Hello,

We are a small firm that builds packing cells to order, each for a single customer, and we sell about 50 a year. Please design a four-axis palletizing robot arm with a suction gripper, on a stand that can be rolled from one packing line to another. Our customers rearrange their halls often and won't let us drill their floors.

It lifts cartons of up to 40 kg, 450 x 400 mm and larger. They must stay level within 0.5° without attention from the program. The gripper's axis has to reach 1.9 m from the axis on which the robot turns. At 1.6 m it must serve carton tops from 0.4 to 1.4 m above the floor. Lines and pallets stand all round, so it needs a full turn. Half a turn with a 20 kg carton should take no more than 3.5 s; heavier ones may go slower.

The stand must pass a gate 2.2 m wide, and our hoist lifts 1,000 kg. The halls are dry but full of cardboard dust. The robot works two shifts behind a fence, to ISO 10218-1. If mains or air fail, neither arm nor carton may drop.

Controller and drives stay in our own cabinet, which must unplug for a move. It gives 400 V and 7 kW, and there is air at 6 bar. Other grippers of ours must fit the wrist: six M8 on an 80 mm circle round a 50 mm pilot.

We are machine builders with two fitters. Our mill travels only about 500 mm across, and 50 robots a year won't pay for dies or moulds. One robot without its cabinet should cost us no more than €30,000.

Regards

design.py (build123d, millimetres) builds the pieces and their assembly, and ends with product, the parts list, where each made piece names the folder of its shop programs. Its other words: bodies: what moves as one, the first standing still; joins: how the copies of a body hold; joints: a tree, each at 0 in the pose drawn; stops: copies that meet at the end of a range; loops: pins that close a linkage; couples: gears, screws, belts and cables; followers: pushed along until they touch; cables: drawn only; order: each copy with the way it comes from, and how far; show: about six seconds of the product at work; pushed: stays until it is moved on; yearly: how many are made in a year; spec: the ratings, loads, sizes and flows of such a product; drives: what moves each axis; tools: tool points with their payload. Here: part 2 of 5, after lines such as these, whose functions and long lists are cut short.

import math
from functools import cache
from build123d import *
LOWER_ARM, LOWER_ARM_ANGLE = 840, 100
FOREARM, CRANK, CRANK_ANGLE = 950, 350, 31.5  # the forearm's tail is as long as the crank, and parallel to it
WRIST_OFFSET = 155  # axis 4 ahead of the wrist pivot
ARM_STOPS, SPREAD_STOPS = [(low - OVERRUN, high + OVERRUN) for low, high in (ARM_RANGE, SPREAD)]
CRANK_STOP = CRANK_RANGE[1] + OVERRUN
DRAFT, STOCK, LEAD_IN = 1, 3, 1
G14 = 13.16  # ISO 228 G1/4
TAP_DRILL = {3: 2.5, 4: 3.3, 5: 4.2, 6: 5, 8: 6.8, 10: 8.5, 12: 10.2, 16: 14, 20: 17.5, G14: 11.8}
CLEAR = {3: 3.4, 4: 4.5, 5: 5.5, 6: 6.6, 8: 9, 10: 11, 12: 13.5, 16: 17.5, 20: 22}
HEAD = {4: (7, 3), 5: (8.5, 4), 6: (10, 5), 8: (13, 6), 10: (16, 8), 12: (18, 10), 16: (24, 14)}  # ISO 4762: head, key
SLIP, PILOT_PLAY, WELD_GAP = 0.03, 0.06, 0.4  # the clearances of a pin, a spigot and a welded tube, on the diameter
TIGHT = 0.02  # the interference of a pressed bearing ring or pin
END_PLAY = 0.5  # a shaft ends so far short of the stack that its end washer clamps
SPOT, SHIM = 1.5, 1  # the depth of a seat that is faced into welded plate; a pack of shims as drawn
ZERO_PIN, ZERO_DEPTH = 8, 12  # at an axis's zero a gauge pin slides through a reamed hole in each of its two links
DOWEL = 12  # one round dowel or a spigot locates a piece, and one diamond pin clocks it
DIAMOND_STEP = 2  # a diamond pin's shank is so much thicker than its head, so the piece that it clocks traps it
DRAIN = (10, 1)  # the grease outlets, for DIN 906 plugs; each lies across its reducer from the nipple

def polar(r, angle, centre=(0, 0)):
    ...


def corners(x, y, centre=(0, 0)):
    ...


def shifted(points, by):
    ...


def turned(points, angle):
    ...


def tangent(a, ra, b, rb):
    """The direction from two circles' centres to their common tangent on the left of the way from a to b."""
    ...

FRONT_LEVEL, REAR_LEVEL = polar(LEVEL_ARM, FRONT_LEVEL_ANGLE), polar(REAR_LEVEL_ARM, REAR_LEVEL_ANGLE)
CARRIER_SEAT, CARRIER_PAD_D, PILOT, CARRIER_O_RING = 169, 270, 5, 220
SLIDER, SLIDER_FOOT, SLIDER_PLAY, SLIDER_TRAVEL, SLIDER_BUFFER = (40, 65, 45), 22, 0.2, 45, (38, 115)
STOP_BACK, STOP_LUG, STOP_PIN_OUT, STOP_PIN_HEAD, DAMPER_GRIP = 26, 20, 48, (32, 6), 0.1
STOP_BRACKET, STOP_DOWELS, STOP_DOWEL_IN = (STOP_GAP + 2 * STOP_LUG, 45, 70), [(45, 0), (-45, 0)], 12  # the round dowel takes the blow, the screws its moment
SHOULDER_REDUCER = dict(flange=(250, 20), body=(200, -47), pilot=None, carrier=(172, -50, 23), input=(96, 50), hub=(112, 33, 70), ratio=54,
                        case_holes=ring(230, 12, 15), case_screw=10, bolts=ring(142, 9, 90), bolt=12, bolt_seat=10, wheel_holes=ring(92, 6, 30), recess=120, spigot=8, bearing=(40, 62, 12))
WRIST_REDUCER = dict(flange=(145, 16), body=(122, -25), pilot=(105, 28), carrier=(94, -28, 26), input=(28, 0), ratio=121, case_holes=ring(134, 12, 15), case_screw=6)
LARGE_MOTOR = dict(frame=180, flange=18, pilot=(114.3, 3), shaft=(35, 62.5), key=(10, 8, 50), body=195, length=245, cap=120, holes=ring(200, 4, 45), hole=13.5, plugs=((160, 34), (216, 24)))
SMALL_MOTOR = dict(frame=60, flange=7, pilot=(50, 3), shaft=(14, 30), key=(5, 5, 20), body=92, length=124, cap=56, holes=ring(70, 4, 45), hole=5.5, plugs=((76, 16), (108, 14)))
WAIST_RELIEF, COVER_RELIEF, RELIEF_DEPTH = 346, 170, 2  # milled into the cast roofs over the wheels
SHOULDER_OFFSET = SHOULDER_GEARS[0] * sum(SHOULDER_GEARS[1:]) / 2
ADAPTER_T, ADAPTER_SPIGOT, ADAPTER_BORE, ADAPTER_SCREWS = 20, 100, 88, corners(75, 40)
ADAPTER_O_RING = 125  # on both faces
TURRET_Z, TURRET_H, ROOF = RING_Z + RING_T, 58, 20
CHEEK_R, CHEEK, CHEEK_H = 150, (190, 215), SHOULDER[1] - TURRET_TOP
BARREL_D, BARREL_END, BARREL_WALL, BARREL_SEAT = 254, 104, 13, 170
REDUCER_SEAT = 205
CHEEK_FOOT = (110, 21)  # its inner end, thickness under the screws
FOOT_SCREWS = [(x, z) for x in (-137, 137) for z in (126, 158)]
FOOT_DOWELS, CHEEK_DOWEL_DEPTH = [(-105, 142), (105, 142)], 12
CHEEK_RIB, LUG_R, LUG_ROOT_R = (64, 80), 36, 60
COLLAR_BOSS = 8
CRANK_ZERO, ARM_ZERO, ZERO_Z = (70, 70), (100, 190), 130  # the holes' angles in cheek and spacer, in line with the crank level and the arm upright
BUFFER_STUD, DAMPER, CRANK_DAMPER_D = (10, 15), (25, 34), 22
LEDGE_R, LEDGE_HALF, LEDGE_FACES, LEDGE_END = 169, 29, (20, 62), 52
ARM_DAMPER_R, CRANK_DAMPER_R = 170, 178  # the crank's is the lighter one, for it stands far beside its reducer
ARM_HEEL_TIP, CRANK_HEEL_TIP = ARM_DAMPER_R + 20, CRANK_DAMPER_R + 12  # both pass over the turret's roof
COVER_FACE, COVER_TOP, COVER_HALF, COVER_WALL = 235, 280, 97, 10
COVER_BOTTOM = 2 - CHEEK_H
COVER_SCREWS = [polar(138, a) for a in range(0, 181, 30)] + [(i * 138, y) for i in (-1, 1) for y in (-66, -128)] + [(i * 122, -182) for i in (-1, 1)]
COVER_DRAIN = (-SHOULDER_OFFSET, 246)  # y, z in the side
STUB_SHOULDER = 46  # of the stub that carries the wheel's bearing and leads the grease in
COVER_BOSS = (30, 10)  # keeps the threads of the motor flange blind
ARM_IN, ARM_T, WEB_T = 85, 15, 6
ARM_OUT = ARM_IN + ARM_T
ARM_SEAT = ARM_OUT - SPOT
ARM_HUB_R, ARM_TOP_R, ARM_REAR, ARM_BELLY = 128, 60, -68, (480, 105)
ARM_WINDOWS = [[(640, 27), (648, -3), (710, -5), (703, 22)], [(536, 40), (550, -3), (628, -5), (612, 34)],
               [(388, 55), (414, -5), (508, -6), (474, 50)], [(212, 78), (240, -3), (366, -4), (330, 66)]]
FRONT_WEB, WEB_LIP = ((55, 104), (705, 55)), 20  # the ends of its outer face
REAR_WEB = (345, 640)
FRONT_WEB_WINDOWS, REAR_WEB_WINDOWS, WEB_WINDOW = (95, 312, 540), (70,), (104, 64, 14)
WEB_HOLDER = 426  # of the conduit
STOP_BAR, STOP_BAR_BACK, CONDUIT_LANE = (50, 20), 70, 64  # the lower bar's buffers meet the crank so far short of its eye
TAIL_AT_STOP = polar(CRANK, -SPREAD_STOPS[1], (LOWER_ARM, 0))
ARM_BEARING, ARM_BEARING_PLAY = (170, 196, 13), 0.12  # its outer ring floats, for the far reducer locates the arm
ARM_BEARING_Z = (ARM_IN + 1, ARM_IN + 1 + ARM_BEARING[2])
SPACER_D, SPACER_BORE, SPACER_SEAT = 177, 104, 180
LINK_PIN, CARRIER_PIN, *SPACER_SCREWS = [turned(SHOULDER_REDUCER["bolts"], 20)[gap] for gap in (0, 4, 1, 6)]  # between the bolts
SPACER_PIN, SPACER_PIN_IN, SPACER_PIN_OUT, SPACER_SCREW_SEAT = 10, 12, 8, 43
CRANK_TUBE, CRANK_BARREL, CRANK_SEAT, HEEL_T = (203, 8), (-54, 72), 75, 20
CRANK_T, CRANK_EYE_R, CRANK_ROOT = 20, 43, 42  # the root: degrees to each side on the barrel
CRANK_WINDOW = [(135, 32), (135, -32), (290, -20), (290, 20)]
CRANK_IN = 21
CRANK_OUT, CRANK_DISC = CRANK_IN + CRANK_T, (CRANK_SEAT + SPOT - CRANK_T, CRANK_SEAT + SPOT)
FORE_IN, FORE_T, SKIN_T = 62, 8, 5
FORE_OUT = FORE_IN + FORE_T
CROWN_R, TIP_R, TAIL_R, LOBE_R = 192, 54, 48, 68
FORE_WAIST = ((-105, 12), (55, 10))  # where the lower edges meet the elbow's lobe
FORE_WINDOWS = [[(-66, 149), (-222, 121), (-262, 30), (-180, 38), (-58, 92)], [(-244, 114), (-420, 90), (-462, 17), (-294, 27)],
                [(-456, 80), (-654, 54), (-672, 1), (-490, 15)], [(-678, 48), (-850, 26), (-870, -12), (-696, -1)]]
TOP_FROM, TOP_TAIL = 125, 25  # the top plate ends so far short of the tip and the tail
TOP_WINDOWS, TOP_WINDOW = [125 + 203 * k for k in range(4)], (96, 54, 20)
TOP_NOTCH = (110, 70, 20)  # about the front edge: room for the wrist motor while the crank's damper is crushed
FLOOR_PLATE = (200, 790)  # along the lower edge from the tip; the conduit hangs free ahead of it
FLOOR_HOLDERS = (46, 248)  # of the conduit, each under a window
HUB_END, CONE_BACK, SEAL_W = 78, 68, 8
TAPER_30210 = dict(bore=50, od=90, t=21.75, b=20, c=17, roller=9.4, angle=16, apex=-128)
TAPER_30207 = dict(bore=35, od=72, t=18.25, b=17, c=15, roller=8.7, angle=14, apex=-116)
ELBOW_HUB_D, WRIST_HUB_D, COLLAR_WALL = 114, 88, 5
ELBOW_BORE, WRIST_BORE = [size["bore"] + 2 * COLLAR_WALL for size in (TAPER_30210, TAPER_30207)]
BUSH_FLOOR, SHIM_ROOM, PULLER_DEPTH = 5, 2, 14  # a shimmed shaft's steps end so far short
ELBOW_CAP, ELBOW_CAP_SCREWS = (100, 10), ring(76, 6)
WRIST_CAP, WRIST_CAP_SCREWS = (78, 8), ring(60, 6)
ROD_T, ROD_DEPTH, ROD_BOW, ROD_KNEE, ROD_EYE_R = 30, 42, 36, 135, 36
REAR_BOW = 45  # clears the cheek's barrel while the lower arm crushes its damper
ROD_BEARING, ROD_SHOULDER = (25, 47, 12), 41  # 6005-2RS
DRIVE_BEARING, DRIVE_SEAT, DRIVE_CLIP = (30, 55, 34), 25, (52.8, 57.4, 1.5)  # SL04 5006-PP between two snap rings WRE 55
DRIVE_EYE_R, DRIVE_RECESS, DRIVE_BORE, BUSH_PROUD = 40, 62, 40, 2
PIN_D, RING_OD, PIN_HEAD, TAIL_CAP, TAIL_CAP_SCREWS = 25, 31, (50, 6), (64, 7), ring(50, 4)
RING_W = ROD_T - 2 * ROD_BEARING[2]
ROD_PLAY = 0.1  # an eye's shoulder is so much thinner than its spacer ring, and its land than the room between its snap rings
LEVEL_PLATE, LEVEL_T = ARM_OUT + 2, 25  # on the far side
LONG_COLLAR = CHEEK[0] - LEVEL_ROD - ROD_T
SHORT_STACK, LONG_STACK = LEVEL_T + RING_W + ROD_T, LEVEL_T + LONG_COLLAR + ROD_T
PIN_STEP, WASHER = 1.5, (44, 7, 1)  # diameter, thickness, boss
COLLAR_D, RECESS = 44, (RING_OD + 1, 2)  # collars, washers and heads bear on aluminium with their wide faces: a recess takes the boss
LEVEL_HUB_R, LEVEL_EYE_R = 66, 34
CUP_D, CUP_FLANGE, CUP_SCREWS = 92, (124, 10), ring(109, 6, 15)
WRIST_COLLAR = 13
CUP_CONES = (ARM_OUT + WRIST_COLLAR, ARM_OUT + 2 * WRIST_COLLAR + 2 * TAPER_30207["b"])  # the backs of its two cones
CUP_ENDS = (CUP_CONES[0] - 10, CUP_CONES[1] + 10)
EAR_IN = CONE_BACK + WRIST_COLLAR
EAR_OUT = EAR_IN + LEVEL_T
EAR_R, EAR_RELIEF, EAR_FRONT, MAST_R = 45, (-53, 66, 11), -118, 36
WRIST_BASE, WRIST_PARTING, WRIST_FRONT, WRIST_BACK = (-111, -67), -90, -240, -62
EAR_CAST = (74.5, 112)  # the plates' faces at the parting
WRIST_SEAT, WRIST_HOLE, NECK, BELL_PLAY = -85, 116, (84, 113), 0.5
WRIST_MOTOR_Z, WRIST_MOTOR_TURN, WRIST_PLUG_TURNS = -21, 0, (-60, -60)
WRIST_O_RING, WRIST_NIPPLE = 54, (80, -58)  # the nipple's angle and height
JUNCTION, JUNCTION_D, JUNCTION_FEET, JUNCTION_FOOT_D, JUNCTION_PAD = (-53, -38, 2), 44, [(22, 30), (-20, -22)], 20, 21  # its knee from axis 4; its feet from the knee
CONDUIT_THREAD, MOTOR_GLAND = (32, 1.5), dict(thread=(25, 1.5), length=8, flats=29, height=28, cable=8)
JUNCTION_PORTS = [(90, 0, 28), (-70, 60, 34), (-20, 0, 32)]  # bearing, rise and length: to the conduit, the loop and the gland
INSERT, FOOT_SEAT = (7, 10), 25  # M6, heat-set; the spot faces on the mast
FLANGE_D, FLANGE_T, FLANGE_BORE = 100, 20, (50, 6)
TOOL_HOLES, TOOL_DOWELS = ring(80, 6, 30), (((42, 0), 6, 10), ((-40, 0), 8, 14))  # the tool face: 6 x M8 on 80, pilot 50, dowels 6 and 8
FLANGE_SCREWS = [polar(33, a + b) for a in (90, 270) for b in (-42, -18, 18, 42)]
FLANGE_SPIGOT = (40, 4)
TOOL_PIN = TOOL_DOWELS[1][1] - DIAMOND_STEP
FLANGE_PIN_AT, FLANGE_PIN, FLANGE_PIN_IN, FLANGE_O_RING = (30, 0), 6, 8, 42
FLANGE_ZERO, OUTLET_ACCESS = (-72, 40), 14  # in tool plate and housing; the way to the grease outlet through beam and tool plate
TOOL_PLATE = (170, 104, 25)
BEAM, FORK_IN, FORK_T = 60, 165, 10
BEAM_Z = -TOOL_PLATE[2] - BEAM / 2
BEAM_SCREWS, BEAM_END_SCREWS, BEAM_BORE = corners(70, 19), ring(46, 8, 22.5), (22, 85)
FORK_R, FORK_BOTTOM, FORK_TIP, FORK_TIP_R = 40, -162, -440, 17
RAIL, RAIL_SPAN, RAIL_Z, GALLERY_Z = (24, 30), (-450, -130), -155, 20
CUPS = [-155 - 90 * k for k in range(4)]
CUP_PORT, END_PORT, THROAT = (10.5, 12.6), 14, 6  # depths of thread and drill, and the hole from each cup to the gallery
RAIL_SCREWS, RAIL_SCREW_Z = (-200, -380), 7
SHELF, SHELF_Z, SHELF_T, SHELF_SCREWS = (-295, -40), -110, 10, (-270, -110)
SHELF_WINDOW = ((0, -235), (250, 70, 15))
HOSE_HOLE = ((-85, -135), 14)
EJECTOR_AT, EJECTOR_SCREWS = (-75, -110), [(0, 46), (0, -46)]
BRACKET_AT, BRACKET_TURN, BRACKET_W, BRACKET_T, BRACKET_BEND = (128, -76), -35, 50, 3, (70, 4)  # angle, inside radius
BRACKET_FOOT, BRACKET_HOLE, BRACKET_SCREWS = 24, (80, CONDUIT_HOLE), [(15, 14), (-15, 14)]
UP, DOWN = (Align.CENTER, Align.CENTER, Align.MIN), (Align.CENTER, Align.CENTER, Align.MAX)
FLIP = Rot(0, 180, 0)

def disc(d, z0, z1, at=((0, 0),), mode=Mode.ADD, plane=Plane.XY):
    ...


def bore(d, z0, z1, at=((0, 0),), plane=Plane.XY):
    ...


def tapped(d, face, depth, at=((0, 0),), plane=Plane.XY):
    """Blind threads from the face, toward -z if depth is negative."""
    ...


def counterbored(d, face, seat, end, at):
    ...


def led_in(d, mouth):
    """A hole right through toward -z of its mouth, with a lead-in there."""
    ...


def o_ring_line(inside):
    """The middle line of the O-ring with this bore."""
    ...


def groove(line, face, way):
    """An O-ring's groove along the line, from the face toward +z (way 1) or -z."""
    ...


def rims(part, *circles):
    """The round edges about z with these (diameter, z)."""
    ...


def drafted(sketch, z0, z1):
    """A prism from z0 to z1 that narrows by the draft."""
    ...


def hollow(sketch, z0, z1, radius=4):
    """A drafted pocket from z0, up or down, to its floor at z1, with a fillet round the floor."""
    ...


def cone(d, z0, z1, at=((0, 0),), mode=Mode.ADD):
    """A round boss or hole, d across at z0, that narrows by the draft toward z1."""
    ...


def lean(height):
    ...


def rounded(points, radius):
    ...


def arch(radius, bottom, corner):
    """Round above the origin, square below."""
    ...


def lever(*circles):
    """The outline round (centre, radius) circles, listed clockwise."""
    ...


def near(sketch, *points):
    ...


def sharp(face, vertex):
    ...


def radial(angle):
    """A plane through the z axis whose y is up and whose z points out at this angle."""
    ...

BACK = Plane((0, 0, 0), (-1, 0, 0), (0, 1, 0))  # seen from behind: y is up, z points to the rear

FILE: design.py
def make_motor_flange():
    """Seats a 180 frame motor: pilot 114.3, 4 x M12 on 200."""
    frame, (pilot, depth) = LARGE_MOTOR["frame"], LARGE_MOTOR["pilot"]
    with BuildPart() as flange:
        with BuildSketch():
            RectangleRounded(frame, frame, 10)
        extrude(amount=ADAPTER_T)
        disc(ADAPTER_SPIGOT - PILOT_PLAY, -PILOT, 0)
        bore(ADAPTER_BORE, -PILOT, ADAPTER_T)
        bore(pilot, ADAPTER_T - depth - 1, ADAPTER_T)
        chamfer(rims(flange, (pilot, ADAPTER_T), (ADAPTER_SPIGOT - PILOT_PLAY, -PILOT)), LEAD_IN)
        bore(12, 0, ADAPTER_T, LARGE_MOTOR["holes"])
        counterbored(10, ADAPTER_T, ADAPTER_T - 11, 0, ADAPTER_SCREWS)
        for face, way in ((0, 1), (ADAPTER_T, -1)):
            groove(o_ring_line(ADAPTER_O_RING), face, way)
    return flange.part


CHEEK_PARTING, CHEEK_LUG = CHEEK[1] + STOCK, (-REAR_LEVEL[0], REAR_LEVEL[1])
UNDER = Plane((0, 0, 0), (1, 0, 0), (0, -1, 0))  # seen from below a cheek: y is the cheek's z
FOOT_TOP, FOOT_FLAT = CHEEK_FOOT[1] - CHEEK_H, (122, 176)  # the screws' seats: from this x, up to this z
LEDGE_DAMPERS = [(-ARM_DAMPER_R, ARM_IN + ARM_T / 2), (-CRANK_DAMPER_R, LEDGE_END + DAMPER[0] / 2)]  # as seen from below: each in the plane of the plate that meets it
LEDGE_SEAT, KEY_HOLE = BARREL_END + 2, 16  # the dampers' seats end here; the key reaches the two screws under the ledge through it


def cheek_ledge():
    """It grows out of plate and barrel, and stands on past the lower arm's hub."""
    middle, half, root = sum(LEDGE_FACES) / 2, (LEDGE_FACES[1] - LEDGE_FACES[0]) / 2 + 1.5 * STOCK, 22
    with BuildPart() as ledge:
        add(drafted(rounded(corners(LEDGE_HALF + root, half, (root - LEDGE_R, middle)), 4), CHEEK[0], LEDGE_END))
        add(hollow(rounded(corners(2 * root, 2 * half, (LEDGE_HALF + 2 * root - LEDGE_R, middle)), 6), LEDGE_END, LEDGE_SEAT, 3), mode=Mode.SUBTRACT)
    return ledge.part


def cheek_outline(lug, bottom):
    with BuildSketch() as plate:
        add(arch(CHEEK_R, bottom, 4))
        if lug:  # carries the ledge, and anchors the rear levelling rod
            add(lever(((0, 0), LUG_ROOT_R), ((-LEDGE_R - 14, LEDGE_FACES[0] + 12), 26), (CHEEK_LUG, LUG_R)))
    return plate.sketch


def cheek_casting(lug):
    bottom, inner, outer = -CHEEK_H - STOCK - 2, *CHEEK_RIB
    with BuildSketch() as ribs:
        Polygon((inner, bottom + 10), (outer, bottom + 10), (outer, -92), (inner - 14, -108), (inner, -130), align=None)  # flared into the barrel
        mirror(about=Plane.YZ)
    with BuildPart() as casting:
        add(drafted(cheek_outline(lug, bottom), CHEEK_PARTING, CHEEK[0]))
        add(drafted(rounded(corners(CHEEK_R - 1, (FOOT_TOP + STOCK - bottom - 1) / 2, (0, (FOOT_TOP + STOCK + bottom + 1) / 2)), 4), CHEEK[0], CHEEK_FOOT[0]))
        cone(BARREL_D, CHEEK[0], BARREL_END)
        fillet(rims(casting, (BARREL_D, CHEEK[0])), 5)
        add(drafted(ribs.sketch, CHEEK[0], CHEEK_FOOT[0] + 6))
        if lug:
            add(cheek_ledge())
        cone(BARREL_D - 2 * BARREL_WALL, BARREL_END, BARREL_SEAT, mode=Mode.SUBTRACT)
        cone(SHOULDER_REDUCER["body"][0] - 2 * STOCK, BARREL_SEAT - 1, CHEEK_PARTING + 1, mode=Mode.SUBTRACT)
        if lug:
            cone(COLLAR_D + 20, CHEEK[0], CHEEK[0] - COLLAR_BOSS, [CHEEK_LUG])
    return casting.part


def cheek(lug):
    body = SHOULDER_REDUCER["body"][0]
    with BuildPart() as part:
        add(cheek_casting(lug))
        split(bisect_by=Plane.XY.offset(CHEEK[1]), keep=Keep.BOTTOM)
        split(bisect_by=UNDER.offset(CHEEK_H), keep=Keep.BOTTOM)
        bore(body, BARREL_SEAT - 1, CHEEK[1])
        bore(SHOULDER_REDUCER["flange"][0] + 1, REDUCER_SEAT, CHEEK[1])
        chamfer(rims(part, (body, REDUCER_SEAT)), LEAD_IN)
        tapped(10, REDUCER_SEAT, -24, SHOULDER_REDUCER["case_holes"])
        tapped(8, CHEEK[1], -16, COVER_SCREWS)
        with BuildSketch(Plane.XY.offset(FOOT_FLAT[1])):
            with Locations(*[(side * (FOOT_FLAT[0] + 20), FOOT_TOP + 15) for side in (-1, 1)]):
                RectangleRounded(60, 30, 10)
        extrude(amount=BARREL_END - FOOT_FLAT[1], mode=Mode.SUBTRACT)
        bore(CLEAR[12], CHEEK_H, -FOOT_TOP, FOOT_SCREWS, UNDER)
        bore(DOWEL, CHEEK_H, CHEEK_H - 16, FOOT_DOWELS, UNDER)
        bore(ZERO_PIN, BARREL_D / 2 - 2 * BARREL_WALL, BARREL_D / 2, [(0, ZERO_Z)], radial((ARM_ZERO if lug else CRANK_ZERO)[0]))
        if lug:
            bore(COLLAR_D + 0.2, CHEEK[0] - COLLAR_BOSS, CHEEK[0], [CHEEK_LUG])
            bore(PIN_D, CHEEK[0], CHEEK[1], [CHEEK_LUG])
            with Locations(*[(-LEDGE_R, y + side * STOCK, LEDGE_END) for y, side in zip(LEDGE_FACES, (-1, 1))]):  # the dampers' seats
                Box(2 * (LEDGE_HALF + STOCK), 2 * STOCK, LEDGE_SEAT - LEDGE_END, align=UP, mode=Mode.SUBTRACT)
            bore(BUFFER_STUD[0], -LEDGE_FACES[0], -LEDGE_FACES[1], LEDGE_DAMPERS, UNDER)
            bore(KEY_HOLE, 0, -LEDGE_FACES[1] - 2 * STOCK, FOOT_SCREWS[:2], UNDER)
    return part.part


def make_crank_cheek():
    return cheek(lug=False)


def make_arm_cheek():
    return cheek(lug=True)


COVER_PARTING, SHOULDER_MOTOR = CHEEK[1] - STOCK, (0, -SHOULDER_OFFSET)
COVER_RECESS = REDUCER_SEAT + SHOULDER_REDUCER["flange"][1] + 2
COVER_THREADS = shifted(ADAPTER_SCREWS, SHOULDER_MOTOR)
WHEEL_BEARING_Z = REDUCER_SEAT + SHOULDER_REDUCER["hub"][1] + SHOULDER_REDUCER["spigot"]
STUB_D, STUB = SHOULDER_REDUCER["bearing"][0] - SLIP, (WHEEL_BEARING_Z, WHEEL_BEARING_Z + SHOULDER_REDUCER["bearing"][2] + END_PLAY)


def cover_seal_line():
    with BuildSketch() as shape:
        add(arch(COVER_HALF - 3, COVER_BOTTOM + 6, 20))
        Circle(SHOULDER_REDUCER["flange"][0] / 2 + 4)
        fillet([v for v in shape.vertices() if sharp(shape.face(), v)], 10)
    return shape.wire()


def gear_cover_outside():
    with BuildPart() as outside:
        add(drafted(arch(CHEEK_R, COVER_BOTTOM, 10), COVER_PARTING, COVER_FACE))
        add(drafted(arch(COVER_HALF + 1, COVER_BOTTOM + 1, 10), COVER_FACE, COVER_TOP + STOCK))
    return outside.part


def gear_cover_room():
    with BuildPart() as room:
        add(hollow(arch(COVER_HALF + 1 - COVER_WALL, COVER_BOTTOM + 2 + COVER_WALL, 14), COVER_PARTING, COVER_TOP - ROOF, 3))
        cone(SHOULDER_REDUCER["flange"][0] - 2 * STOCK, COVER_PARTING, COVER_RECESS - STOCK)
        cone(COVER_BOSS[0], COVER_TOP - ROOF, COVER_TOP - ROOF - COVER_BOSS[1], COVER_THREADS, Mode.SUBTRACT)
        cone(STUB_SHOULDER + 4, COVER_TOP - ROOF, STUB[0] - STOCK, mode=Mode.SUBTRACT)
    return room.part


def make_gear_cover():
    with BuildPart() as cover:
        add(gear_cover_outside())
        add(gear_cover_room(), mode=Mode.SUBTRACT)
        split(bisect_by=Plane.XY.offset(CHEEK[1]))
        split(bisect_by=Plane.XY.offset(COVER_TOP), keep=Keep.BOTTOM)
        bore(SHOULDER_REDUCER["flange"][0], CHEEK[1], COVER_RECESS)
        bore(ADAPTER_SPIGOT, COVER_TOP - PILOT - 1, COVER_TOP, [SHOULDER_MOTOR])
        bore(ADAPTER_BORE, COVER_TOP - ROOF - 1, COVER_TOP, [SHOULDER_MOTOR])
        counterbored(8, COVER_FACE, COVER_FACE - 8, CHEEK[1], COVER_SCREWS)
        tapped(10, COVER_TOP, -19, COVER_THREADS)
        groove(cover_seal_line(), CHEEK[1], 1)
        bore(COVER_RELIEF, CHEEK[1], COVER_TOP - ROOF + RELIEF_DEPTH)
        disc(STUB_SHOULDER, STUB[1], COVER_TOP - ROOF + RELIEF_DEPTH)
        disc(STUB_D, *STUB)
        chamfer(rims(cover, (STUB_D, STUB[0])), LEAD_IN)
        bore(TAP_DRILL[6], STUB[0], COVER_TOP)
        bore(6, COVER_TOP - 10, COVER_TOP)
        bore(DRAIN[0], COVER_HALF - COVER_WALL - 1, COVER_HALF + 1, [COVER_DRAIN], Plane.YZ)
    return cover.part


OUTPUT_FACE = REDUCER_SEAT + SHOULDER_REDUCER["carrier"][1]


def output_spacer(face, shoulder, zero):
    """Between a shoulder reducer's carrier and its link, with a spigot and a diamond pin into each"""
    spigot = SHOULDER_REDUCER["recess"] - PILOT_PLAY
    with BuildPart() as spacer:
        disc(spigot, face - PILOT, OUTPUT_FACE + PILOT)
        disc(SPACER_D, shoulder, OUTPUT_FACE)
        if face < shoulder:  # the seat of the lower arm's bearing
            disc(ARM_BEARING[0] + TIGHT, face, shoulder)
        bore(SPACER_BORE, face - PILOT, OUTPUT_FACE + PILOT)
        chamfer(rims(spacer, (spigot, face - PILOT), (spigot, OUTPUT_FACE + PILOT), (ARM_BEARING[0] + TIGHT, face)), LEAD_IN)
        bore(CLEAR[12], face, OUTPUT_FACE, SHOULDER_REDUCER["bolts"])
        counterbored(8, face, OUTPUT_FACE - SPACER_SCREW_SEAT, OUTPUT_FACE, SPACER_SCREWS)
        bore(SPACER_PIN + DIAMOND_STEP, face, face + SPACER_PIN_IN, [LINK_PIN])
        bore(SPACER_PIN + DIAMOND_STEP, OUTPUT_FACE, OUTPUT_FACE - SPACER_PIN_IN, [CARRIER_PIN])
        bore(ZERO_PIN, SPACER_D / 2 - ZERO_DEPTH, SPACER_D, [(0, ZERO_Z)], radial(zero))
    return spacer.part


def make_arm_spacer():
    return output_spacer(ARM_SEAT, ARM_SEAT, ARM_ZERO[1])


def make_crank_spacer():
    return output_spacer(CRANK_SEAT, ARM_BEARING_Z[1], CRANK_ZERO[1])


# ---- Lower arm and crank
def arm_side():
    top = (LOWER_ARM, 0)
    flare, front, rear = (230, ARM_REAR), tangent(ARM_BELLY, 0, top, ARM_TOP_R), tangent(top, ARM_TOP_R, (650, ARM_REAR), 0)
    hub_front, hub_rear = tangent((0, 0), ARM_HUB_R, (250, ARM_HUB_R - 5), 0), tangent(flare, 0, (0, 0), ARM_HUB_R)
    with BuildSketch() as side:
        with BuildLine():
            FilletPolyline(polar(ARM_HUB_R, hub_front), (250, ARM_HUB_R - 5), ARM_BELLY, polar(ARM_TOP_R, front, top), radius=2000)
            CenterArc(top, ARM_TOP_R, rear, (front - rear) % 360)
            FilletPolyline(polar(ARM_TOP_R, rear, top), (650, ARM_REAR), flare, polar(ARM_HUB_R, hub_rear), radius=400)
            CenterArc((0, 0), ARM_HUB_R, hub_front, (hub_rear - hub_front) % 360)
        make_face()
        for window in ARM_WINDOWS:
            add(rounded(window, 10), mode=Mode.SUBTRACT)
    return side.sketch


def heel(stop, tip, knee, rise, root):
    """The lug that comes up under a damper when its link stands at the stop. Its root reaches so far above and below its face"""
    face = LEDGE_FACES[0] - DAMPER[1]
    return rounded(turned([(70, face + rise), (knee, face), (tip, face), (tip, face - 28), (70, face - root)], -stop), 5)


def make_arm_drive_plate():
    """The far side, which the reducer of axis 2 drives; z = 0 is its outer face."""
    notch = corners(80, 80, (ARM_HUB_R + 81, LEDGE_FACES[1] + DAMPER[1] - 80))  # comes down on the ledge's upper damper
    with BuildPart() as plate:
        with BuildSketch() as side:
            add(arm_side())
            add(rounded(turned(notch, -ARM_STOPS[0]), 10), mode=Mode.SUBTRACT)
            add(heel(ARM_STOPS[1], ARM_HEEL_TIP, 110, 50, 90))
            fillet([v for v in side.vertices() if sharp(side.face(), v)], 8)
        extrude(side.sketch, ARM_T, dir=(0, 0, 1))
        bore(SPACER_SEAT, 0, SPOT)
        bore(SHOULDER_REDUCER["recess"], 0, ARM_T)
        chamfer(rims(plate, (SHOULDER_REDUCER["recess"], SPOT)), LEAD_IN)
        bore(12, 0, ARM_T, SHOULDER_REDUCER["bolts"])
        bore(SPACER_PIN, 0, ARM_T, [(-LINK_PIN[0], LINK_PIN[1])])
        led_in(ELBOW_BORE, Pos(LOWER_ARM, 0) * FLIP)
    return plate.part


def make_arm_bearing_plate():
    """The near side, which rides on the crank spacer; z = 0 is its inner face."""
    with BuildPart() as plate:
        extrude(arm_side(), ARM_T, dir=(0, 0, 1))
        bore(ARM_BEARING[1] + ARM_BEARING_PLAY, 0, ARM_T)
        chamfer(rims(plate, (ARM_BEARING[1] + ARM_BEARING_PLAY, ARM_T)), LEAD_IN)
        bore(ELBOW_CAP[0] + 2, ARM_T - SPOT, ARM_T, [(LOWER_ARM, 0)])
        led_in(ELBOW_BORE, Pos(LOWER_ARM, 0, ARM_T - SPOT))
        bore(8, 0, ARM_T, shifted(ELBOW_CAP_SCREWS, (LOWER_ARM, 0)))
    return plate.part


def web(length, half, thickness, windows=(), holes=(), screw=6):
    with BuildPart() as plate:
        with BuildSketch():
            Rectangle(length, 2 * half, align=(Align.MIN, Align.CENTER))
            for x in windows:
                with Locations((x, 0)):
                    RectangleRounded(*WEB_WINDOW, mode=Mode.SUBTRACT)
        extrude(amount=thickness)
        for x in holes:
            bore(CLEAR[screw], 0, thickness, [(x, 0)])
    return plate.part


FRONT_WEB_L = round(math.dist(*FRONT_WEB))


def make_front_web():
    return web(FRONT_WEB_L, ARM_IN, WEB_T, FRONT_WEB_WINDOWS, [WEB_HOLDER])


def make_web_lip():
    return web(WEB_LIP, ARM_IN, WEB_T)


def make_rear_web():
    return web(REAR_WEB[1] - REAR_WEB[0], ARM_IN, WEB_T, REAR_WEB_WINDOWS, [TAIL_AT_STOP[0] - REAR_WEB[0]], BUFFER_STUD[0])


BAR_BUFFERS, BAR_HOLDER = [(0, side * (CRANK_IN + CRANK_T / 2)) for side in (1, -1, 0)], (CONDUIT_LANE, -STOP_BAR[1] / 2)


def make_stop_bar():  # across the lower arm: one with buffers for the crank's plates, one with a buffer for the drive rod's upper eye
    with BuildPart() as bar:
        Box(STOP_BAR[0], 2 * ARM_IN, STOP_BAR[1], align=DOWN)
        bore(BUFFER_STUD[0], -STOP_BAR[1], 0, BAR_BUFFERS)
        bore(CLEAR[6], -STOP_BAR[0], STOP_BAR[0], [BAR_HOLDER], Plane.YZ)
    return bar.part


def make_crank_heel():  # an open ring with a lug, on the barrel's far end
    with BuildPart() as plate:
        with BuildSketch() as outline:
            Circle(CRANK_TUBE[0] / 2)
            add(heel(CRANK_STOP, CRANK_HEEL_TIP, 166, 54, 32))
            fillet([v for v in outline.vertices() if sharp(outline.face(), v)], 8)
            Circle(CRANK_TUBE[0] / 2 - 22, mode=Mode.SUBTRACT)
        extrude(amount=HEEL_T)
    return plate.part


def make_crank_barrel():
    with BuildPart() as barrel:
        disc(CRANK_TUBE[0], *CRANK_BARREL)
        bore(CRANK_TUBE[0] - 2 * CRANK_TUBE[1], *CRANK_BARREL)
    return barrel.part


def make_crank_disc():
    with BuildPart() as plate:
        disc(CRANK_TUBE[0] - 2 * CRANK_TUBE[1] - WELD_GAP, *CRANK_DISC)
        bore(SHOULDER_REDUCER["recess"], *CRANK_DISC)
        bore(SPACER_SEAT, CRANK_SEAT, CRANK_DISC[1])
        chamfer(rims(plate, (SHOULDER_REDUCER["recess"], CRANK_SEAT)), LEAD_IN)
        bore(12, *CRANK_DISC, SHOULDER_REDUCER["bolts"])
        bore(SPACER_PIN, *CRANK_DISC, [LINK_PIN])
    return plate.part


CRANK_EDGE = tangent(polar(CRANK_TUBE[0] / 2, CRANK_ROOT), 0, (CRANK, 0), CRANK_EYE_R)


def make_crank_plate():
    """z = 0 is its inner face."""
    r, eye = CRANK_TUBE[0] / 2, (CRANK, 0)
    with BuildPart() as plate:
        with BuildSketch():
            with BuildLine():
                CenterArc((0, 0), r, -CRANK_ROOT, 2 * CRANK_ROOT)
                CenterArc(eye, CRANK_EYE_R, -CRANK_EDGE, 2 * CRANK_EDGE)
                for side in (-1, 1):
                    Line(polar(r, side * CRANK_ROOT), polar(CRANK_EYE_R, side * CRANK_EDGE, eye))
            make_face()
            add(rounded(CRANK_WINDOW, 15), mode=Mode.SUBTRACT)
        extrude(amount=CRANK_T)
        led_in(DRIVE_BORE, Pos(*eye, CRANK_T))
        tapped(5, CRANK_T, -12, shifted(TAIL_CAP_SCREWS, eye))
    return plate.part


# ---- Forearm
TIP, TAIL = (-FOREARM, 0), (CRANK, 0)
TOP_FRONT, TOP_REAR = tangent(TIP, TIP_R, (0, 0), CROWN_R), tangent((0, 0), CROWN_R, TAIL, TAIL_R)
UNDER_FRONT, UNDER_REAR = tangent(FORE_WAIST[0], 0, TIP, TIP_R), tangent(TAIL, TAIL_R, FORE_WAIST[1], 0)


def top_line(depth):
    """Start, the crown's two ends and end of the top plate, so deep under the forearm's edge."""
    return (polar(TOP_FROM, TOP_FRONT - 90, polar(TIP_R - depth, TOP_FRONT, TIP)), polar(CROWN_R - depth, TOP_FRONT),
            polar(CROWN_R - depth, TOP_REAR), polar(TOP_TAIL, TOP_REAR + 90, polar(TAIL_R - depth, TOP_REAR, TAIL)))


def forearm_side(far):
    with BuildPart() as plate:
        with BuildSketch() as side:
            with BuildLine():
                Line(polar(TIP_R, TOP_FRONT, TIP), polar(CROWN_R, TOP_FRONT))
                CenterArc((0, 0), CROWN_R, TOP_REAR, TOP_FRONT - TOP_REAR)
                Line(polar(CROWN_R, TOP_REAR), polar(TAIL_R, TOP_REAR, TAIL))
                CenterArc(TAIL, TAIL_R, UNDER_REAR, (TOP_REAR - UNDER_REAR) % 360)
                Polyline(polar(TAIL_R, UNDER_REAR, TAIL), *FORE_WAIST[::-1], polar(TIP_R, UNDER_FRONT, TIP))
                CenterArc(TIP, TIP_R, TOP_FRONT, (UNDER_FRONT - TOP_FRONT) % 360)
            make_face()
            Circle(LOBE_R)
            fillet(near(side, FORE_WAIST[0]), 60)
            fillet(near(side, (-LOBE_R, 10)), 24)
            fillet(near(side, (LOBE_R, 10)), 24)
            for window in FORE_WINDOWS:
                add(rounded(window, 11), mode=Mode.SUBTRACT)
        extrude(amount=FORE_T)
        bore(ELBOW_HUB_D + WELD_GAP, 0, FORE_T)
        bore(WRIST_HUB_D + WELD_GAP, 0, FORE_T, [TIP])
        led_in(DRIVE_BORE, Pos(*TAIL) * FLIP if far else Pos(*TAIL, FORE_T))
        if not far:
            bore(5, 0, FORE_T, shifted(TAIL_CAP_SCREWS, TAIL))
    return plate.part


def make_forearm_side():
    return forearm_side(far=False)


def make_forearm_far_side():
    return forearm_side(far=True)


TOP_PLANE = Plane(top_line(0)[0], polar(1, TOP_FRONT - 90), polar(-1, TOP_FRONT))  # the top plate's outer face, from its front end


def make_forearm_top():
    """z = 0 is the outer face of its long flat."""
    outer, inner = top_line(0), top_line(SKIN_T)
    with BuildPart() as plate:
        with BuildSketch(Plane(TOP_PLANE.location.inverse())):
            with BuildLine():
                Polyline(outer[1], outer[0], inner[0], inner[1])
                Polyline(outer[2], outer[3], inner[3], inner[2])
                for r in (CROWN_R, CROWN_R - SKIN_T):
                    CenterArc((0, 0), r, TOP_REAR, TOP_FRONT - TOP_REAR)
            make_face()
        extrude(amount=FORE_IN, both=True)
        with BuildSketch():
            with Locations(*[(x, 0) for x in TOP_WINDOWS]):
                RectangleRounded(*TOP_WINDOW)
            RectangleRounded(*TOP_NOTCH)
        extrude(amount=SKIN_T, mode=Mode.SUBTRACT)
    return plate.part


def make_forearm_floor():
    return web(FLOOR_PLATE[1] - FLOOR_PLATE[0], FORE_IN, SKIN_T, holes=FLOOR_HOLDERS)

def bearing_hub(d, bearing, cones, ends):
    """A tube with a seat and a shoulder for a taper bearing and its seal at each end."""
    seat = bearing["od"] - TIGHT
    with BuildPart() as hub:
        disc(d, *ends)
        bore(bearing["od"] - 8, *ends)
        bore(seat, ends[0], cones[0] + bearing["t"])
        bore(seat, cones[1] - bearing["t"], ends[1])
        chamfer(rims(hub, *[(size, z) for size in (d, seat) for z in ends]), LEAD_IN / 2)
    return hub.part


def make_elbow_hub():
    return bearing_hub(ELBOW_HUB_D, TAPER_30210, (-CONE_BACK, CONE_BACK), (-HUB_END, HUB_END))


def make_wrist_hub():
    return bearing_hub(WRIST_HUB_D, TAPER_30207, (-CONE_BACK, CONE_BACK), (-HUB_END, HUB_END))


CUP_SEAT = LEVEL_PLATE + LEVEL_T


def make_bearing_cup():
    with BuildPart() as cup:
        add(bearing_hub(CUP_D - PILOT_PLAY, TAPER_30207, CUP_CONES, CUP_ENDS))
        with BuildSketch(Plane.XY.offset(CUP_SEAT)):
            Circle(CUP_FLANGE[0] / 2)
            Circle(CUP_D / 2 - 1, mode=Mode.SUBTRACT)
        extrude(amount=CUP_FLANGE[1])
        chamfer(rims(cup, (CUP_FLANGE[0], CUP_SEAT), (CUP_FLANGE[0], CUP_SEAT + CUP_FLANGE[1])), LEAD_IN / 2)
        bore(CLEAR[6], CUP_SEAT, CUP_SEAT + CUP_FLANGE[1], CUP_SCREWS)
    return cup.part


def elbow_plate_outline():
    with BuildSketch() as outline:
        for pin in (FRONT_LEVEL, REAR_LEVEL):
            add(lever(((0, 0), LEVEL_HUB_R), (pin, LEVEL_EYE_R)))
        fillet([v for v in outline.vertices() if sharp(outline.face(), v)], 60)
    return outline.sketch


def make_elbow_plate():
    """The bell crank between the two levelling rods; z = 0 is its outer face."""
    with BuildPart() as plate:
        extrude(elbow_plate_outline(), LEVEL_T, dir=(0, 0, 1))
        bore(CUP_D, 0, LEVEL_T)
        chamfer(rims(plate, (CUP_D, 0)), LEAD_IN)
        for pin in (FRONT_LEVEL, REAR_LEVEL):
            led_in(PIN_D, Pos(*pin) * FLIP)
        bore(RECESS[0], LEVEL_T - RECESS[1], LEVEL_T, [FRONT_LEVEL, REAR_LEVEL])
        tapped(6, 0, 16, [(-x, y) for x, y in CUP_SCREWS])
    return plate.part


# ---- Shafts, pins, collars and rods
END_THREAD = (10, 24)


def shaft(cap, steps, holes=(), screw=None, puller=False):
    """A cap on z = 0, then (diameter, end) steps toward -z, and a thread in the end for the end screw."""
    ends = [(d, -z) for d, z in steps]
    with BuildPart() as part:
        disc(cap[0], 0, cap[1])
        for d, z in ends:
            disc(d, z, 0)
        chamfer(rims(part, cap, *[end for end in ends if end[0] != RING_OD]), LEAD_IN)
        tapped(END_THREAD[0], ends[-1][1], END_THREAD[1])
        if holes:
            counterbored(screw, cap[1], cap[1] - screw / 2, 0, holes)
        if puller:  # a thread to draw it out by, shut with a plug
            bore(DRAIN[0], cap[1], cap[1] - PULLER_DEPTH)
            bore(DRAIN[0] - DRAIN[1], cap[1], cap[1] - PULLER_DEPTH - 2 * DRAIN[1])
    return part.part


ELBOW_END = CUP_CONES[1] + WRIST_COLLAR


def make_elbow_shaft():
    steps = [(ELBOW_BORE, -CONE_BACK), (TAPER_30210["bore"], ARM_OUT - BUSH_FLOOR - SHIM_ROOM), (TAPER_30207["bore"], ELBOW_END - WASHER[2] - SHIM_ROOM)]
    return shaft(ELBOW_CAP, [(d - SLIP, ARM_SEAT + z) for d, z in steps], ELBOW_CAP_SCREWS, 8, puller=True)


def make_wrist_shaft():
    steps = [(WRIST_BORE, -CONE_BACK), (TAPER_30207["bore"], EAR_OUT - WASHER[2] - SHIM_ROOM)]
    return shaft(WRIST_CAP, [(d - SLIP, EAR_OUT + z) for d, z in steps], WRIST_CAP_SCREWS, 6)


def make_short_pin():  # its end play allows for the elbow plate's rolled thickness
    return shaft(PIN_HEAD, [(RING_OD, PIN_STEP), (PIN_D - SLIP, SHORT_STACK - 2 * END_PLAY)])


def make_long_pin():
    return shaft(PIN_HEAD, [(RING_OD, PIN_STEP), (PIN_D - SLIP, PIN_STEP + LONG_STACK - WASHER[2] - END_PLAY)])


def drive_pin(fork):
    """For a fork whose outer faces stand so far from the middle."""
    steps = [(DRIVE_BORE, -DRIVE_BEARING[2] / 2), (DRIVE_BEARING[0], fork + BUSH_PROUD - WASHER[2] - END_PLAY)]
    return shaft(TAIL_CAP, [(d - SLIP, fork + z) for d, z in steps], TAIL_CAP_SCREWS, 5)


def make_tail_pin():
    return drive_pin(FORE_OUT)


def make_crank_pin():
    return drive_pin(CRANK_OUT)


def make_stop_pin():  # its washer seats on its end, and leaves the bracket's lugs unbent
    return shaft(STOP_PIN_HEAD, [(PIN_D - PILOT_PLAY, STOP_BRACKET[0] + SLIDER_PLAY)])


SINK = (22.4, 6.2)  # ISO 10642 M10


def make_end_washer():
    d, t, boss = WASHER
    with BuildPart() as washer:
        disc(d, 0, t)
        disc(RING_OD, -boss, 0)
        chamfer(rims(washer, (d, t)), LEAD_IN)
        with Locations((0, 0, t)):
            CounterSinkHole(CLEAR[10] / 2, SINK[0] / 2, counter_sink_angle=90)
    return washer.part


def collar(inside, outside, length):
    with BuildPart() as part:
        disc(outside, 0, length)
        bore(inside, 0, length)
        chamfer(rims(part, *[(d, z) for d in (inside, outside) for z in (0, length)]), LEAD_IN / 2)
    return part.part


def make_crank_collar():
    """Shuts the inner ring of the lower arm's bearing in between the crank and its spacer's shoulder."""
    return collar(ARM_BEARING[0] + 0.2, SPACER_D, ARM_BEARING_Z[0] - CRANK_SEAT)


def bush(inside, fork_bore, length, recess):
    """Slides in a fork's far side; the recess (diameter, depth) is in its upper end"""
    d = fork_bore - SLIP
    with BuildPart() as part:
        disc(d, 0, length)
        bore(inside, 0, length)
        bore(recess[0], length - recess[1], length)
        chamfer(rims(part, (inside, 0), (recess[0], length), (d, 0), (d, length)), LEAD_IN / 2)
    return part.part


def make_elbow_bush():
    """Its floor takes the thrust of the elbow plate's collar."""
    length = ARM_OUT - CONE_BACK
    return bush(TAPER_30207["bore"], ELBOW_BORE, length, (TAPER_30210["bore"], length - BUSH_FLOOR))


def make_wrist_bush():
    return collar(TAPER_30207["bore"], WRIST_BORE - SLIP, EAR_OUT - CONE_BACK)


def drive_bush(fork):
    return bush(DRIVE_BEARING[0], DRIVE_BORE, fork + BUSH_PROUD - DRIVE_BEARING[2] / 2, (RING_OD + 1, 2 * WASHER[2]))


def make_tail_bush():
    return drive_bush(FORE_OUT)


def make_crank_bush():
    return drive_bush(CRANK_OUT)


def cone_sleeve(size, backs):
    """Lies with a pack of shims between two cones whose backs stand so far apart. The pair is clamped on a mandrel as long as its hub, and the shims
    are changed until it has 0 to 0.05 of preload; the shaft then pushes the mandrel out."""
    return collar(size["bore"] + 0.2, size["bore"] + 2 * COLLAR_WALL - 2, backs - 2 * size["b"] - SHIM)


def make_elbow_sleeve():
    return cone_sleeve(TAPER_30210, 2 * CONE_BACK)


def make_cup_sleeve():
    return cone_sleeve(TAPER_30207, CUP_CONES[1] - CUP_CONES[0])


def make_wrist_sleeve():
    return cone_sleeve(TAPER_30207, 2 * CONE_BACK)


def make_pivot_collar():
    return collar(TAPER_30207["bore"], WRIST_BORE, WRIST_COLLAR)


def make_spacer_ring():
    return collar(PIN_D + 0.1, RING_OD, RING_W)


def pin_collar(length):
    """Its step meets a rod bearing's inner ring. Its wide face, 880 mm2, takes the end screw's 30 kN with 34 MPa, and the front rod's 89 N m with 14 more."""
    inside = PIN_D + 0.1
    with BuildPart() as part:
        disc(RING_OD, 0, PIN_STEP)
        disc(COLLAR_D, PIN_STEP, length)
        bore(inside, 0, length)
        chamfer(rims(part, (inside, 0), (RING_OD, 0), (inside, length), (COLLAR_D, length)), LEAD_IN / 2)
    return part.part


def make_short_collar():
    return pin_collar(RING_W)


def make_long_collar():
    return pin_collar(LONG_COLLAR)


def rod_outline(length, bow=ROD_BOW, eye=ROD_EYE_R):
    """Bowed toward +y between two eyes."""
    spine = [(0, 0), (ROD_KNEE, bow), (length - ROD_KNEE, bow), (length, 0)]
    with BuildSketch() as outline:
        with BuildLine():
            for side in (-1, 1):
                rise = side * ROD_DEPTH / 2
                FilletPolyline(*[(x, y + rise) for x, y in spine], radius=400 + rise)
            for x in (0, length):
                Line((x, -ROD_DEPTH / 2), (x, ROD_DEPTH / 2))
        make_face()
        with Locations(spine[0], spine[-1]):
            Circle(eye)
        fillet([v for v in outline.vertices() if sharp(outline.face(), v)], 50)
    return outline.sketch


def rod(length, outline, middle, mouth, depth):
    """Both faces are milled. Each eye is bored to one diameter in its middle, and to another so deep from both faces."""
    eyes = [(0, 0), (length, 0)]
    with BuildPart() as part:
        extrude(outline, ROD_T, dir=(0, 0, 1))
        chamfer([e for f in part.faces().filter_by(Axis.Z) for e in f.edges()], 2 * LEAD_IN)
        bore(middle, 0, ROD_T, eyes)
        for face, way in ((0, 1), (ROD_T, -1)):
            bore(mouth, face, face + way * depth, eyes)
        leads = [(mouth, ROD_T / 2), (middle, ROD_T / 2 - depth)]
        chamfer([e for e in part.edges().filter_by(GeomType.CIRCLE) if any(math.dist((2 * e.radius, abs(e.arc_center.Z - ROD_T / 2)), lead) < 1e-3 for lead in leads)], LEAD_IN / 2)
    return part.part


LEVEL_EYE = (ROD_SHOULDER, ROD_BEARING[1] - TIGHT, ROD_BEARING[2] + ROD_PLAY / 2)
DRIVE_EYE = (DRIVE_BEARING[1] - TIGHT, DRIVE_RECESS, (ROD_T - DRIVE_SEAT + ROD_PLAY) / 2)


def make_drive_rod():
    return rod(LOWER_ARM, rod_outline(LOWER_ARM, eye=DRIVE_EYE_R), *DRIVE_EYE)


def make_upright_rod():
    """The rear levelling rod."""
    return rod(LOWER_ARM, rod_outline(LOWER_ARM, REAR_BOW), *LEVEL_EYE)


def make_front_rod():
    return rod(FOREARM, rod_outline(FOREARM), *LEVEL_EYE)


# ---- Wrist
AXIS_4 = (0, -WRIST_OFFSET)
JUNCTION_SCREWS = shifted(JUNCTION_FEET, (JUNCTION[1] - WRIST_OFFSET, JUNCTION[2]))  # y, z on the mast
EAR_FOOT = (WRIST_BACK + 8, WRIST_BASE[0])
EAR_SLOPE = tangent((0, 0), EAR_R, EAR_FOOT, 0)  # the ears' undersides rise from the base to the pivot


def wrist_housing_casting():
    inner, outer, back, low, top = *EAR_CAST, EAR_R + 1, WRIST_BASE[0] - STOCK, FRONT_LEVEL[1] + MAST_R
    with BuildSketch() as plan:
        Polygon((-outer, WRIST_FRONT), (outer, WRIST_FRONT), (outer, back), (inner, back), (inner, WRIST_BACK), (-inner, WRIST_BACK), (-inner, back), (-outer, back), align=None)
        fillet(near(plan, (outer, WRIST_FRONT)), 100)
        fillet(near(plan, (inner, WRIST_BACK), (-inner, WRIST_BACK)), 6)
    foot = [(WRIST_FRONT, WRIST_PARTING), (EAR_FRONT, WRIST_PARTING)]
    shoulder = (back - lean(WRIST_PARTING) - EAR_R + 1, 0)
    with BuildPart() as casting:
        add(drafted(plan.sketch, WRIST_PARTING, low) + drafted(plan.sketch, WRIST_PARTING, WRIST_BASE[1]))
        for side, front, crest, r in ((-1, foot[0], FRONT_LEVEL, MAST_R), (1, foot[1], (EAR_FRONT + 28, 31), 25)):
            with BuildPart() as ear:
                with BuildSketch(Plane.YZ):
                    add(lever(((front[0] + 1, front[1] + 1), 1), (crest, r), (shoulder, EAR_R - 1), ((back - 1, WRIST_PARTING + 1), 1)))
                extrude(amount=side * outer)
                with BuildSketch(Plane.XZ):
                    Polygon(*[(side * x, z) for x, z in ((inner, WRIST_PARTING), (outer, WRIST_PARTING), (outer - lean(top - WRIST_PARTING), top), (inner + lean(top - WRIST_PARTING), top))][::side], align=None)
                extrude(amount=-2 * WRIST_FRONT, both=True, mode=Mode.INTERSECT)
        cone(WRIST_HOLE, WRIST_BASE[1], WRIST_PARTING, [AXIS_4], Mode.SUBTRACT)
        cone(WRIST_HOLE + 0.03, low, WRIST_PARTING, [AXIS_4], Mode.SUBTRACT)
        with BuildSketch(Plane.YZ):  # a core forms the ears' undersides
            Polygon((0, 0), polar(EAR_R, EAR_SLOPE), polar(2 * STOCK, EAR_SLOPE - 90, EAR_FOOT), (2 * EAR_R, low - STOCK), (2 * EAR_R, 0), align=None)
            Circle(EAR_R, mode=Mode.SUBTRACT)
        extrude(amount=outer, both=True, mode=Mode.SUBTRACT)
    return casting.part


def make_wrist_housing():
    with BuildPart() as housing:
        add(wrist_housing_casting())
        with Locations((0, 0, WRIST_BASE[0])):
            Box(2 * EAR_OUT, 800, 800, align=UP, mode=Mode.INTERSECT)
        with BuildSketch(BACK.offset(EAR_RELIEF[0])):  # between the ears
            RectangleRounded(2 * EAR_IN, 2 * EAR_RELIEF[1], EAR_RELIEF[2])
        extrude(amount=3 * EAR_R, mode=Mode.SUBTRACT)
        for turn in (Pos(), FLIP):
            led_in(WRIST_BORE, Plane.YZ.location * turn * Pos(0, 0, EAR_OUT))
        tapped(6, EAR_OUT, -14, WRIST_CAP_SCREWS, Plane.YZ)
        led_in(PIN_D, Plane.YZ.location * Pos(*FRONT_LEVEL, -EAR_OUT) * FLIP)
        bore(WASHER[0] + 2, -EAR_IN, 0, [FRONT_LEVEL], Plane.YZ)
        bore(RECESS[0], -EAR_IN - RECESS[1], 0, [FRONT_LEVEL], Plane.YZ)
        bore(CLEAR[6], -EAR_OUT, -EAR_IN, JUNCTION_SCREWS, Plane.YZ)
        bore(FOOT_SEAT, -EAR_IN, -EAR_CAST[0], JUNCTION_SCREWS, Plane.YZ)
        bore(WRIST_REDUCER["flange"][0], WRIST_BASE[0], WRIST_SEAT, [AXIS_4])
        tapped(6, WRIST_SEAT, 13, shifted(WRIST_REDUCER["case_holes"], AXIS_4))
        bore(ZERO_PIN, WRIST_BASE[0], WRIST_BASE[0] + ZERO_DEPTH, shifted([FLANGE_ZERO], AXIS_4))
    return housing.part


BELL_FOOT = WRIST_BASE[0] + WRIST_REDUCER["flange"][1]
BELL_STEP = WRIST_BASE[0] + WRIST_REDUCER["pilot"][1] + 1
WRIST_MOTOR_SCREWS = turned(SMALL_MOTOR["holes"], WRIST_MOTOR_TURN)
GREASE_WAY = Plane((0, 0, WRIST_NIPPLE[1]), (0, 0, 1), (*polar(1, WRIST_NIPPLE[0]), 0))  # z points out through the nipple


def make_wrist_motor_flange():
    """Joins the reducer's pilot, which alone centres it, to a 60 frame motor: pilot 50, 4 x M5 on 70."""
    d, pilot = WRIST_REDUCER["flange"][0] - BELL_PLAY, WRIST_REDUCER["pilot"][0]
    with BuildPart() as bell:
        disc(d, BELL_FOOT, WRIST_SEAT)
        disc(NECK[1], WRIST_SEAT, BELL_STEP + 8)
        disc(NECK[0], BELL_STEP + 8, WRIST_MOTOR_Z)
        bore(pilot, BELL_FOOT, BELL_STEP)
        bore(SMALL_MOTOR["pilot"][0], BELL_FOOT, WRIST_MOTOR_Z)
        chamfer(rims(bell, (pilot, BELL_FOOT), (d, WRIST_SEAT), (NECK[0], WRIST_MOTOR_Z), (SMALL_MOTOR["pilot"][0], WRIST_MOTOR_Z)), LEAD_IN / 2)
        bore(CLEAR[6], BELL_FOOT, WRIST_SEAT, WRIST_REDUCER["case_holes"])
        tapped(5, WRIST_MOTOR_Z, -12, WRIST_MOTOR_SCREWS)
        groove(o_ring_line(WRIST_O_RING), WRIST_MOTOR_Z, -1)
        bore(6, 0, NECK[0], plane=GREASE_WAY)
    return bell.part


PORTS = [Plane(Rot(0, 0, bearing) * Rot(0, 90 - rise, 0) * Pos(0, 0, length)) for bearing, rise, length in JUNCTION_PORTS]  # z points out of each mouth
PORT_THREADS, JUNCTION_SEAT = [(CONDUIT_THREAD, 17), (CONDUIT_THREAD, 17), (MOTOR_GLAND["thread"], 11)], -EAR_IN - JUNCTION[0]


def make_conduit_junction():
    """A Y-piece for two M32 conduit fittings and an M25 gland; its origin is the knee, and its mouths are sintered at core size for tapping"""
    wall = JUNCTION_D - CONDUIT_THREAD[0]
    arms = [(port, size, length) for port, (size, _), (_, _, length) in zip(PORTS, PORT_THREADS, JUNCTION_PORTS)]
    with BuildPart() as junction:
        Sphere(JUNCTION_D / 2 + 0.5)
        for port, (d, _), length in arms:
            disc(d + wall, -length, 0, plane=port)
        with BuildSketch(Plane.YZ):
            SlotCenterPoint([sum(pair) / 2 for pair in zip(*JUNCTION_FEET)], JUNCTION_FEET[0], JUNCTION_FOOT_D + 2)
        extrude(amount=-JUNCTION_PAD)
        disc(JUNCTION_FOOT_D, JUNCTION_SEAT, -JUNCTION_PAD, JUNCTION_FEET, plane=Plane.YZ)
        Sphere(CONDUIT_THREAD[0] / 2, mode=Mode.SUBTRACT)
        for port, (d, pitch), length in arms:
            bore(d - pitch, -length, 0, plane=port)
        bore(INSERT[0], JUNCTION_SEAT, JUNCTION_SEAT + INSERT[1] + 2, JUNCTION_FEET, Plane.YZ)
    return junction.part


def make_tool_flange():
    spigot, top = FLANGE_SPIGOT[0] - PILOT_PLAY, FLANGE_T + FLANGE_SPIGOT[1]
    with BuildPart() as flange:
        disc(FLANGE_D, 0, FLANGE_T)
        disc(spigot, FLANGE_T, top)
        bore(FLANGE_BORE[0], 0, FLANGE_BORE[1])
        bore(DRAIN[0], 0, top)
        chamfer(rims(flange, (FLANGE_D, 0), (FLANGE_BORE[0], 0), (spigot, top)), LEAD_IN)
        bore(8, 0, FLANGE_T, TOOL_HOLES)
        counterbored(6, 0, 8, FLANGE_T, FLANGE_SCREWS)
        for at, d, depth in TOOL_DOWELS:
            bore(d, 0, depth, [at])
        bore(FLANGE_PIN, 0, FLANGE_T, [FLANGE_PIN_AT])
        groove(o_ring_line(FLANGE_O_RING), FLANGE_T, -1)
    return flange.part


# ---- Gripper
TOOL_SCREW_SEAT, TOOL_DOWEL_DEPTH = 15, 11


def make_tool_plate():
    spigot, t = FLANGE_BORE[0] - PILOT_PLAY, TOOL_PLATE[2]
    with BuildPart() as plate:
        with BuildSketch():
            RectangleRounded(*TOOL_PLATE[:2], 20)
        extrude(amount=-t)
        disc(spigot, 0, PILOT)
        chamfer(rims(plate, (spigot, PILOT)), LEAD_IN)
        counterbored(8, -t, -TOOL_SCREW_SEAT, 0, TOOL_HOLES)
        bore(8, -t, 0, BEAM_SCREWS)
        bore(TOOL_PIN, -TOOL_DOWEL_DEPTH, 0, [TOOL_DOWELS[1][0]])
        bore(ZERO_PIN, -t, 0, [FLANGE_ZERO])
        bore(OUTLET_ACCESS, -t, PILOT)
    return plate.part


def make_gripper_beam():
    with BuildPart() as beam:
        Box(2 * FORK_IN, BEAM, BEAM)
        counterbored(8, -BEAM / 2, 9 - BEAM / 2, BEAM / 2, BEAM_SCREWS)
        bore(OUTLET_ACCESS, -BEAM / 2, BEAM / 2)
        for side in (-1, 1):
            bore(BEAM_BORE[0], side * FORK_IN, side * (FORK_IN - BEAM_BORE[1]), plane=Plane.YZ)
            tapped(6, side * FORK_IN, -side * 13, BEAM_END_SCREWS, Plane.YZ)
    return beam.part


FORK_SCREWS = [(y, RAIL_Z + RAIL_SCREW_Z) for y in RAIL_SCREWS] + [(y, SHELF_Z + SHELF_T / 2) for y in SHELF_SCREWS]
FORK_HUB_SCREWS = shifted(BEAM_END_SCREWS, (0, BEAM_Z))


def make_fork_plate():
    with BuildPart() as plate:
        extrude(lever(((FORK_TIP, FORK_BOTTOM + FORK_TIP_R), FORK_TIP_R), ((0, BEAM_Z), FORK_R), ((FORK_R - 5, FORK_BOTTOM + 5), 5)), FORK_T, dir=(0, 0, 1))
        bore(BEAM_BORE[0], 0, FORK_T, [(0, BEAM_Z)])
        bore(HOSE_HOLE[1], 0, FORK_T, [HOSE_HOLE[0]])
        bore(CLEAR[5], 0, FORK_T, FORK_SCREWS)
        bore(CLEAR[6], 0, FORK_T, FORK_HUB_SCREWS)
    return plate.part


def make_cup_rail():
    """A bar whose drilled gallery takes the vacuum to four G1/4 cups."""
    ends = BACK.shift_origin((0, 0, GALLERY_Z))
    with BuildPart() as rail:
        with Locations((0, sum(RAIL_SPAN) / 2, 0)):
            Box(RAIL[0], RAIL_SPAN[1] - RAIL_SPAN[0], RAIL[1], align=UP)
        bore(TAP_DRILL[G14], *RAIL_SPAN, plane=ends)
        for y, way in zip(RAIL_SPAN, (1, -1)):
            bore(G14, y, y + way * END_PORT, plane=ends)
        bore(G14, 0, CUP_PORT[0], [(0, y) for y in CUPS])
        bore(TAP_DRILL[G14], 0, CUP_PORT[1], [(0, y) for y in CUPS])
        bore(THROAT, 0, GALLERY_Z, [(0, y) for y in CUPS])
        bore(5, -RAIL[0], RAIL[0], [(y, RAIL_SCREW_Z) for y in RAIL_SCREWS], Plane.YZ)
    return rail.part


SHELF_HOLES = shifted(EJECTOR_SCREWS, EJECTOR_AT) + shifted(turned(BRACKET_SCREWS, BRACKET_TURN), BRACKET_AT)


def make_gripper_shelf():
    with BuildPart() as shelf:
        with BuildSketch():
            with Locations((0, sum(SHELF) / 2)):
                Rectangle(2 * FORK_IN, SHELF[1] - SHELF[0])
            with Locations(SHELF_WINDOW[0]):
                RectangleRounded(*SHELF_WINDOW[1], mode=Mode.SUBTRACT)
        extrude(amount=SHELF_T)
        bore(5, 0, SHELF_T, SHELF_HOLES)
        for side in (-1, 1):
            tapped(5, side * FORK_IN, -side * 13, [(y, SHELF_T / 2) for y in SHELF_SCREWS], Plane.YZ)
    return shelf.part


BRACKET_OUT = BRACKET_BEND[1] + BRACKET_T
BRACKET_FACE = Pos(0, 0, BRACKET_OUT) * Rot(-BRACKET_BEND[0], 0, 0) * Pos(0, 0, -BRACKET_OUT)  # the upright leg's outer face; the leg runs along -y


def make_conduit_bracket():
    with BuildPart() as bracket:
        with Locations((0, BRACKET_FOOT / 2, 0)):
            Box(BRACKET_W, BRACKET_FOOT, BRACKET_T, align=UP)
        with BuildSketch(Plane.XZ):
            Rectangle(BRACKET_W, BRACKET_T, align=(Align.CENTER, Align.MIN))
        revolve(axis=Axis((0, 0, BRACKET_OUT), (-1, 0, 0)), revolution_arc=BRACKET_BEND[0])
        with BuildSketch(Plane(BRACKET_FACE * Pos(0, -BRACKET_HOLE[0]))):
            Circle(BRACKET_W / 2)
            Rectangle(BRACKET_W, BRACKET_HOLE[0], align=(Align.CENTER, Align.MIN))
            Circle(BRACKET_HOLE[1] / 2, mode=Mode.SUBTRACT)
        extrude(amount=BRACKET_T)
        bore(CLEAR[5], 0, BRACKET_T, BRACKET_SCREWS)
    return bracket.part


# ---- Bought parts
def hexagon(flats, z0, z1, mode=Mode.ADD):
    with BuildSketch(Plane.XY.offset(z0)) as outline:
        RegularPolygon(flats / 2, 6, major_radius=False)
    extrude(outline.sketch, z1 - z0, dir=(0, 0, 1), mode=mode)


@cache
def cap_screw(d, length):
    head, key = HEAD[d]
    with BuildPart() as screw:
        disc(head, 0, d)
        disc(d, -length, 0)
        chamfer(rims(screw, (head, d), (d, -length)), d / 12)
        hexagon(key, 0.45 * d, d, Mode.SUBTRACT)
    return screw.part


def make_end_screw():
    with BuildPart() as screw:
        Cone(5, SINK[0] / 2, SINK[1], align=DOWN)
        disc(10, -25, 0)
        hexagon(6, -4.4, 0, Mode.SUBTRACT)
    return screw.part


def make_castor_bolt():
    with BuildPart() as bolt:
        hexagon(13, 0, 5.3)
        disc(8, -25, 0)
    return bolt.part


def make_board_screw():
    with BuildPart() as screw:
        disc(5.6, 0, 2.4)
        fillet(rims(screw, (5.6, 2.4)), 1.2)
        disc(3, -6, 0)
    return screw.part


def nut(d, flats, height):
    with BuildPart() as part:
        hexagon(flats, 0, height)
        bore(d, 0, height)
    return part.part
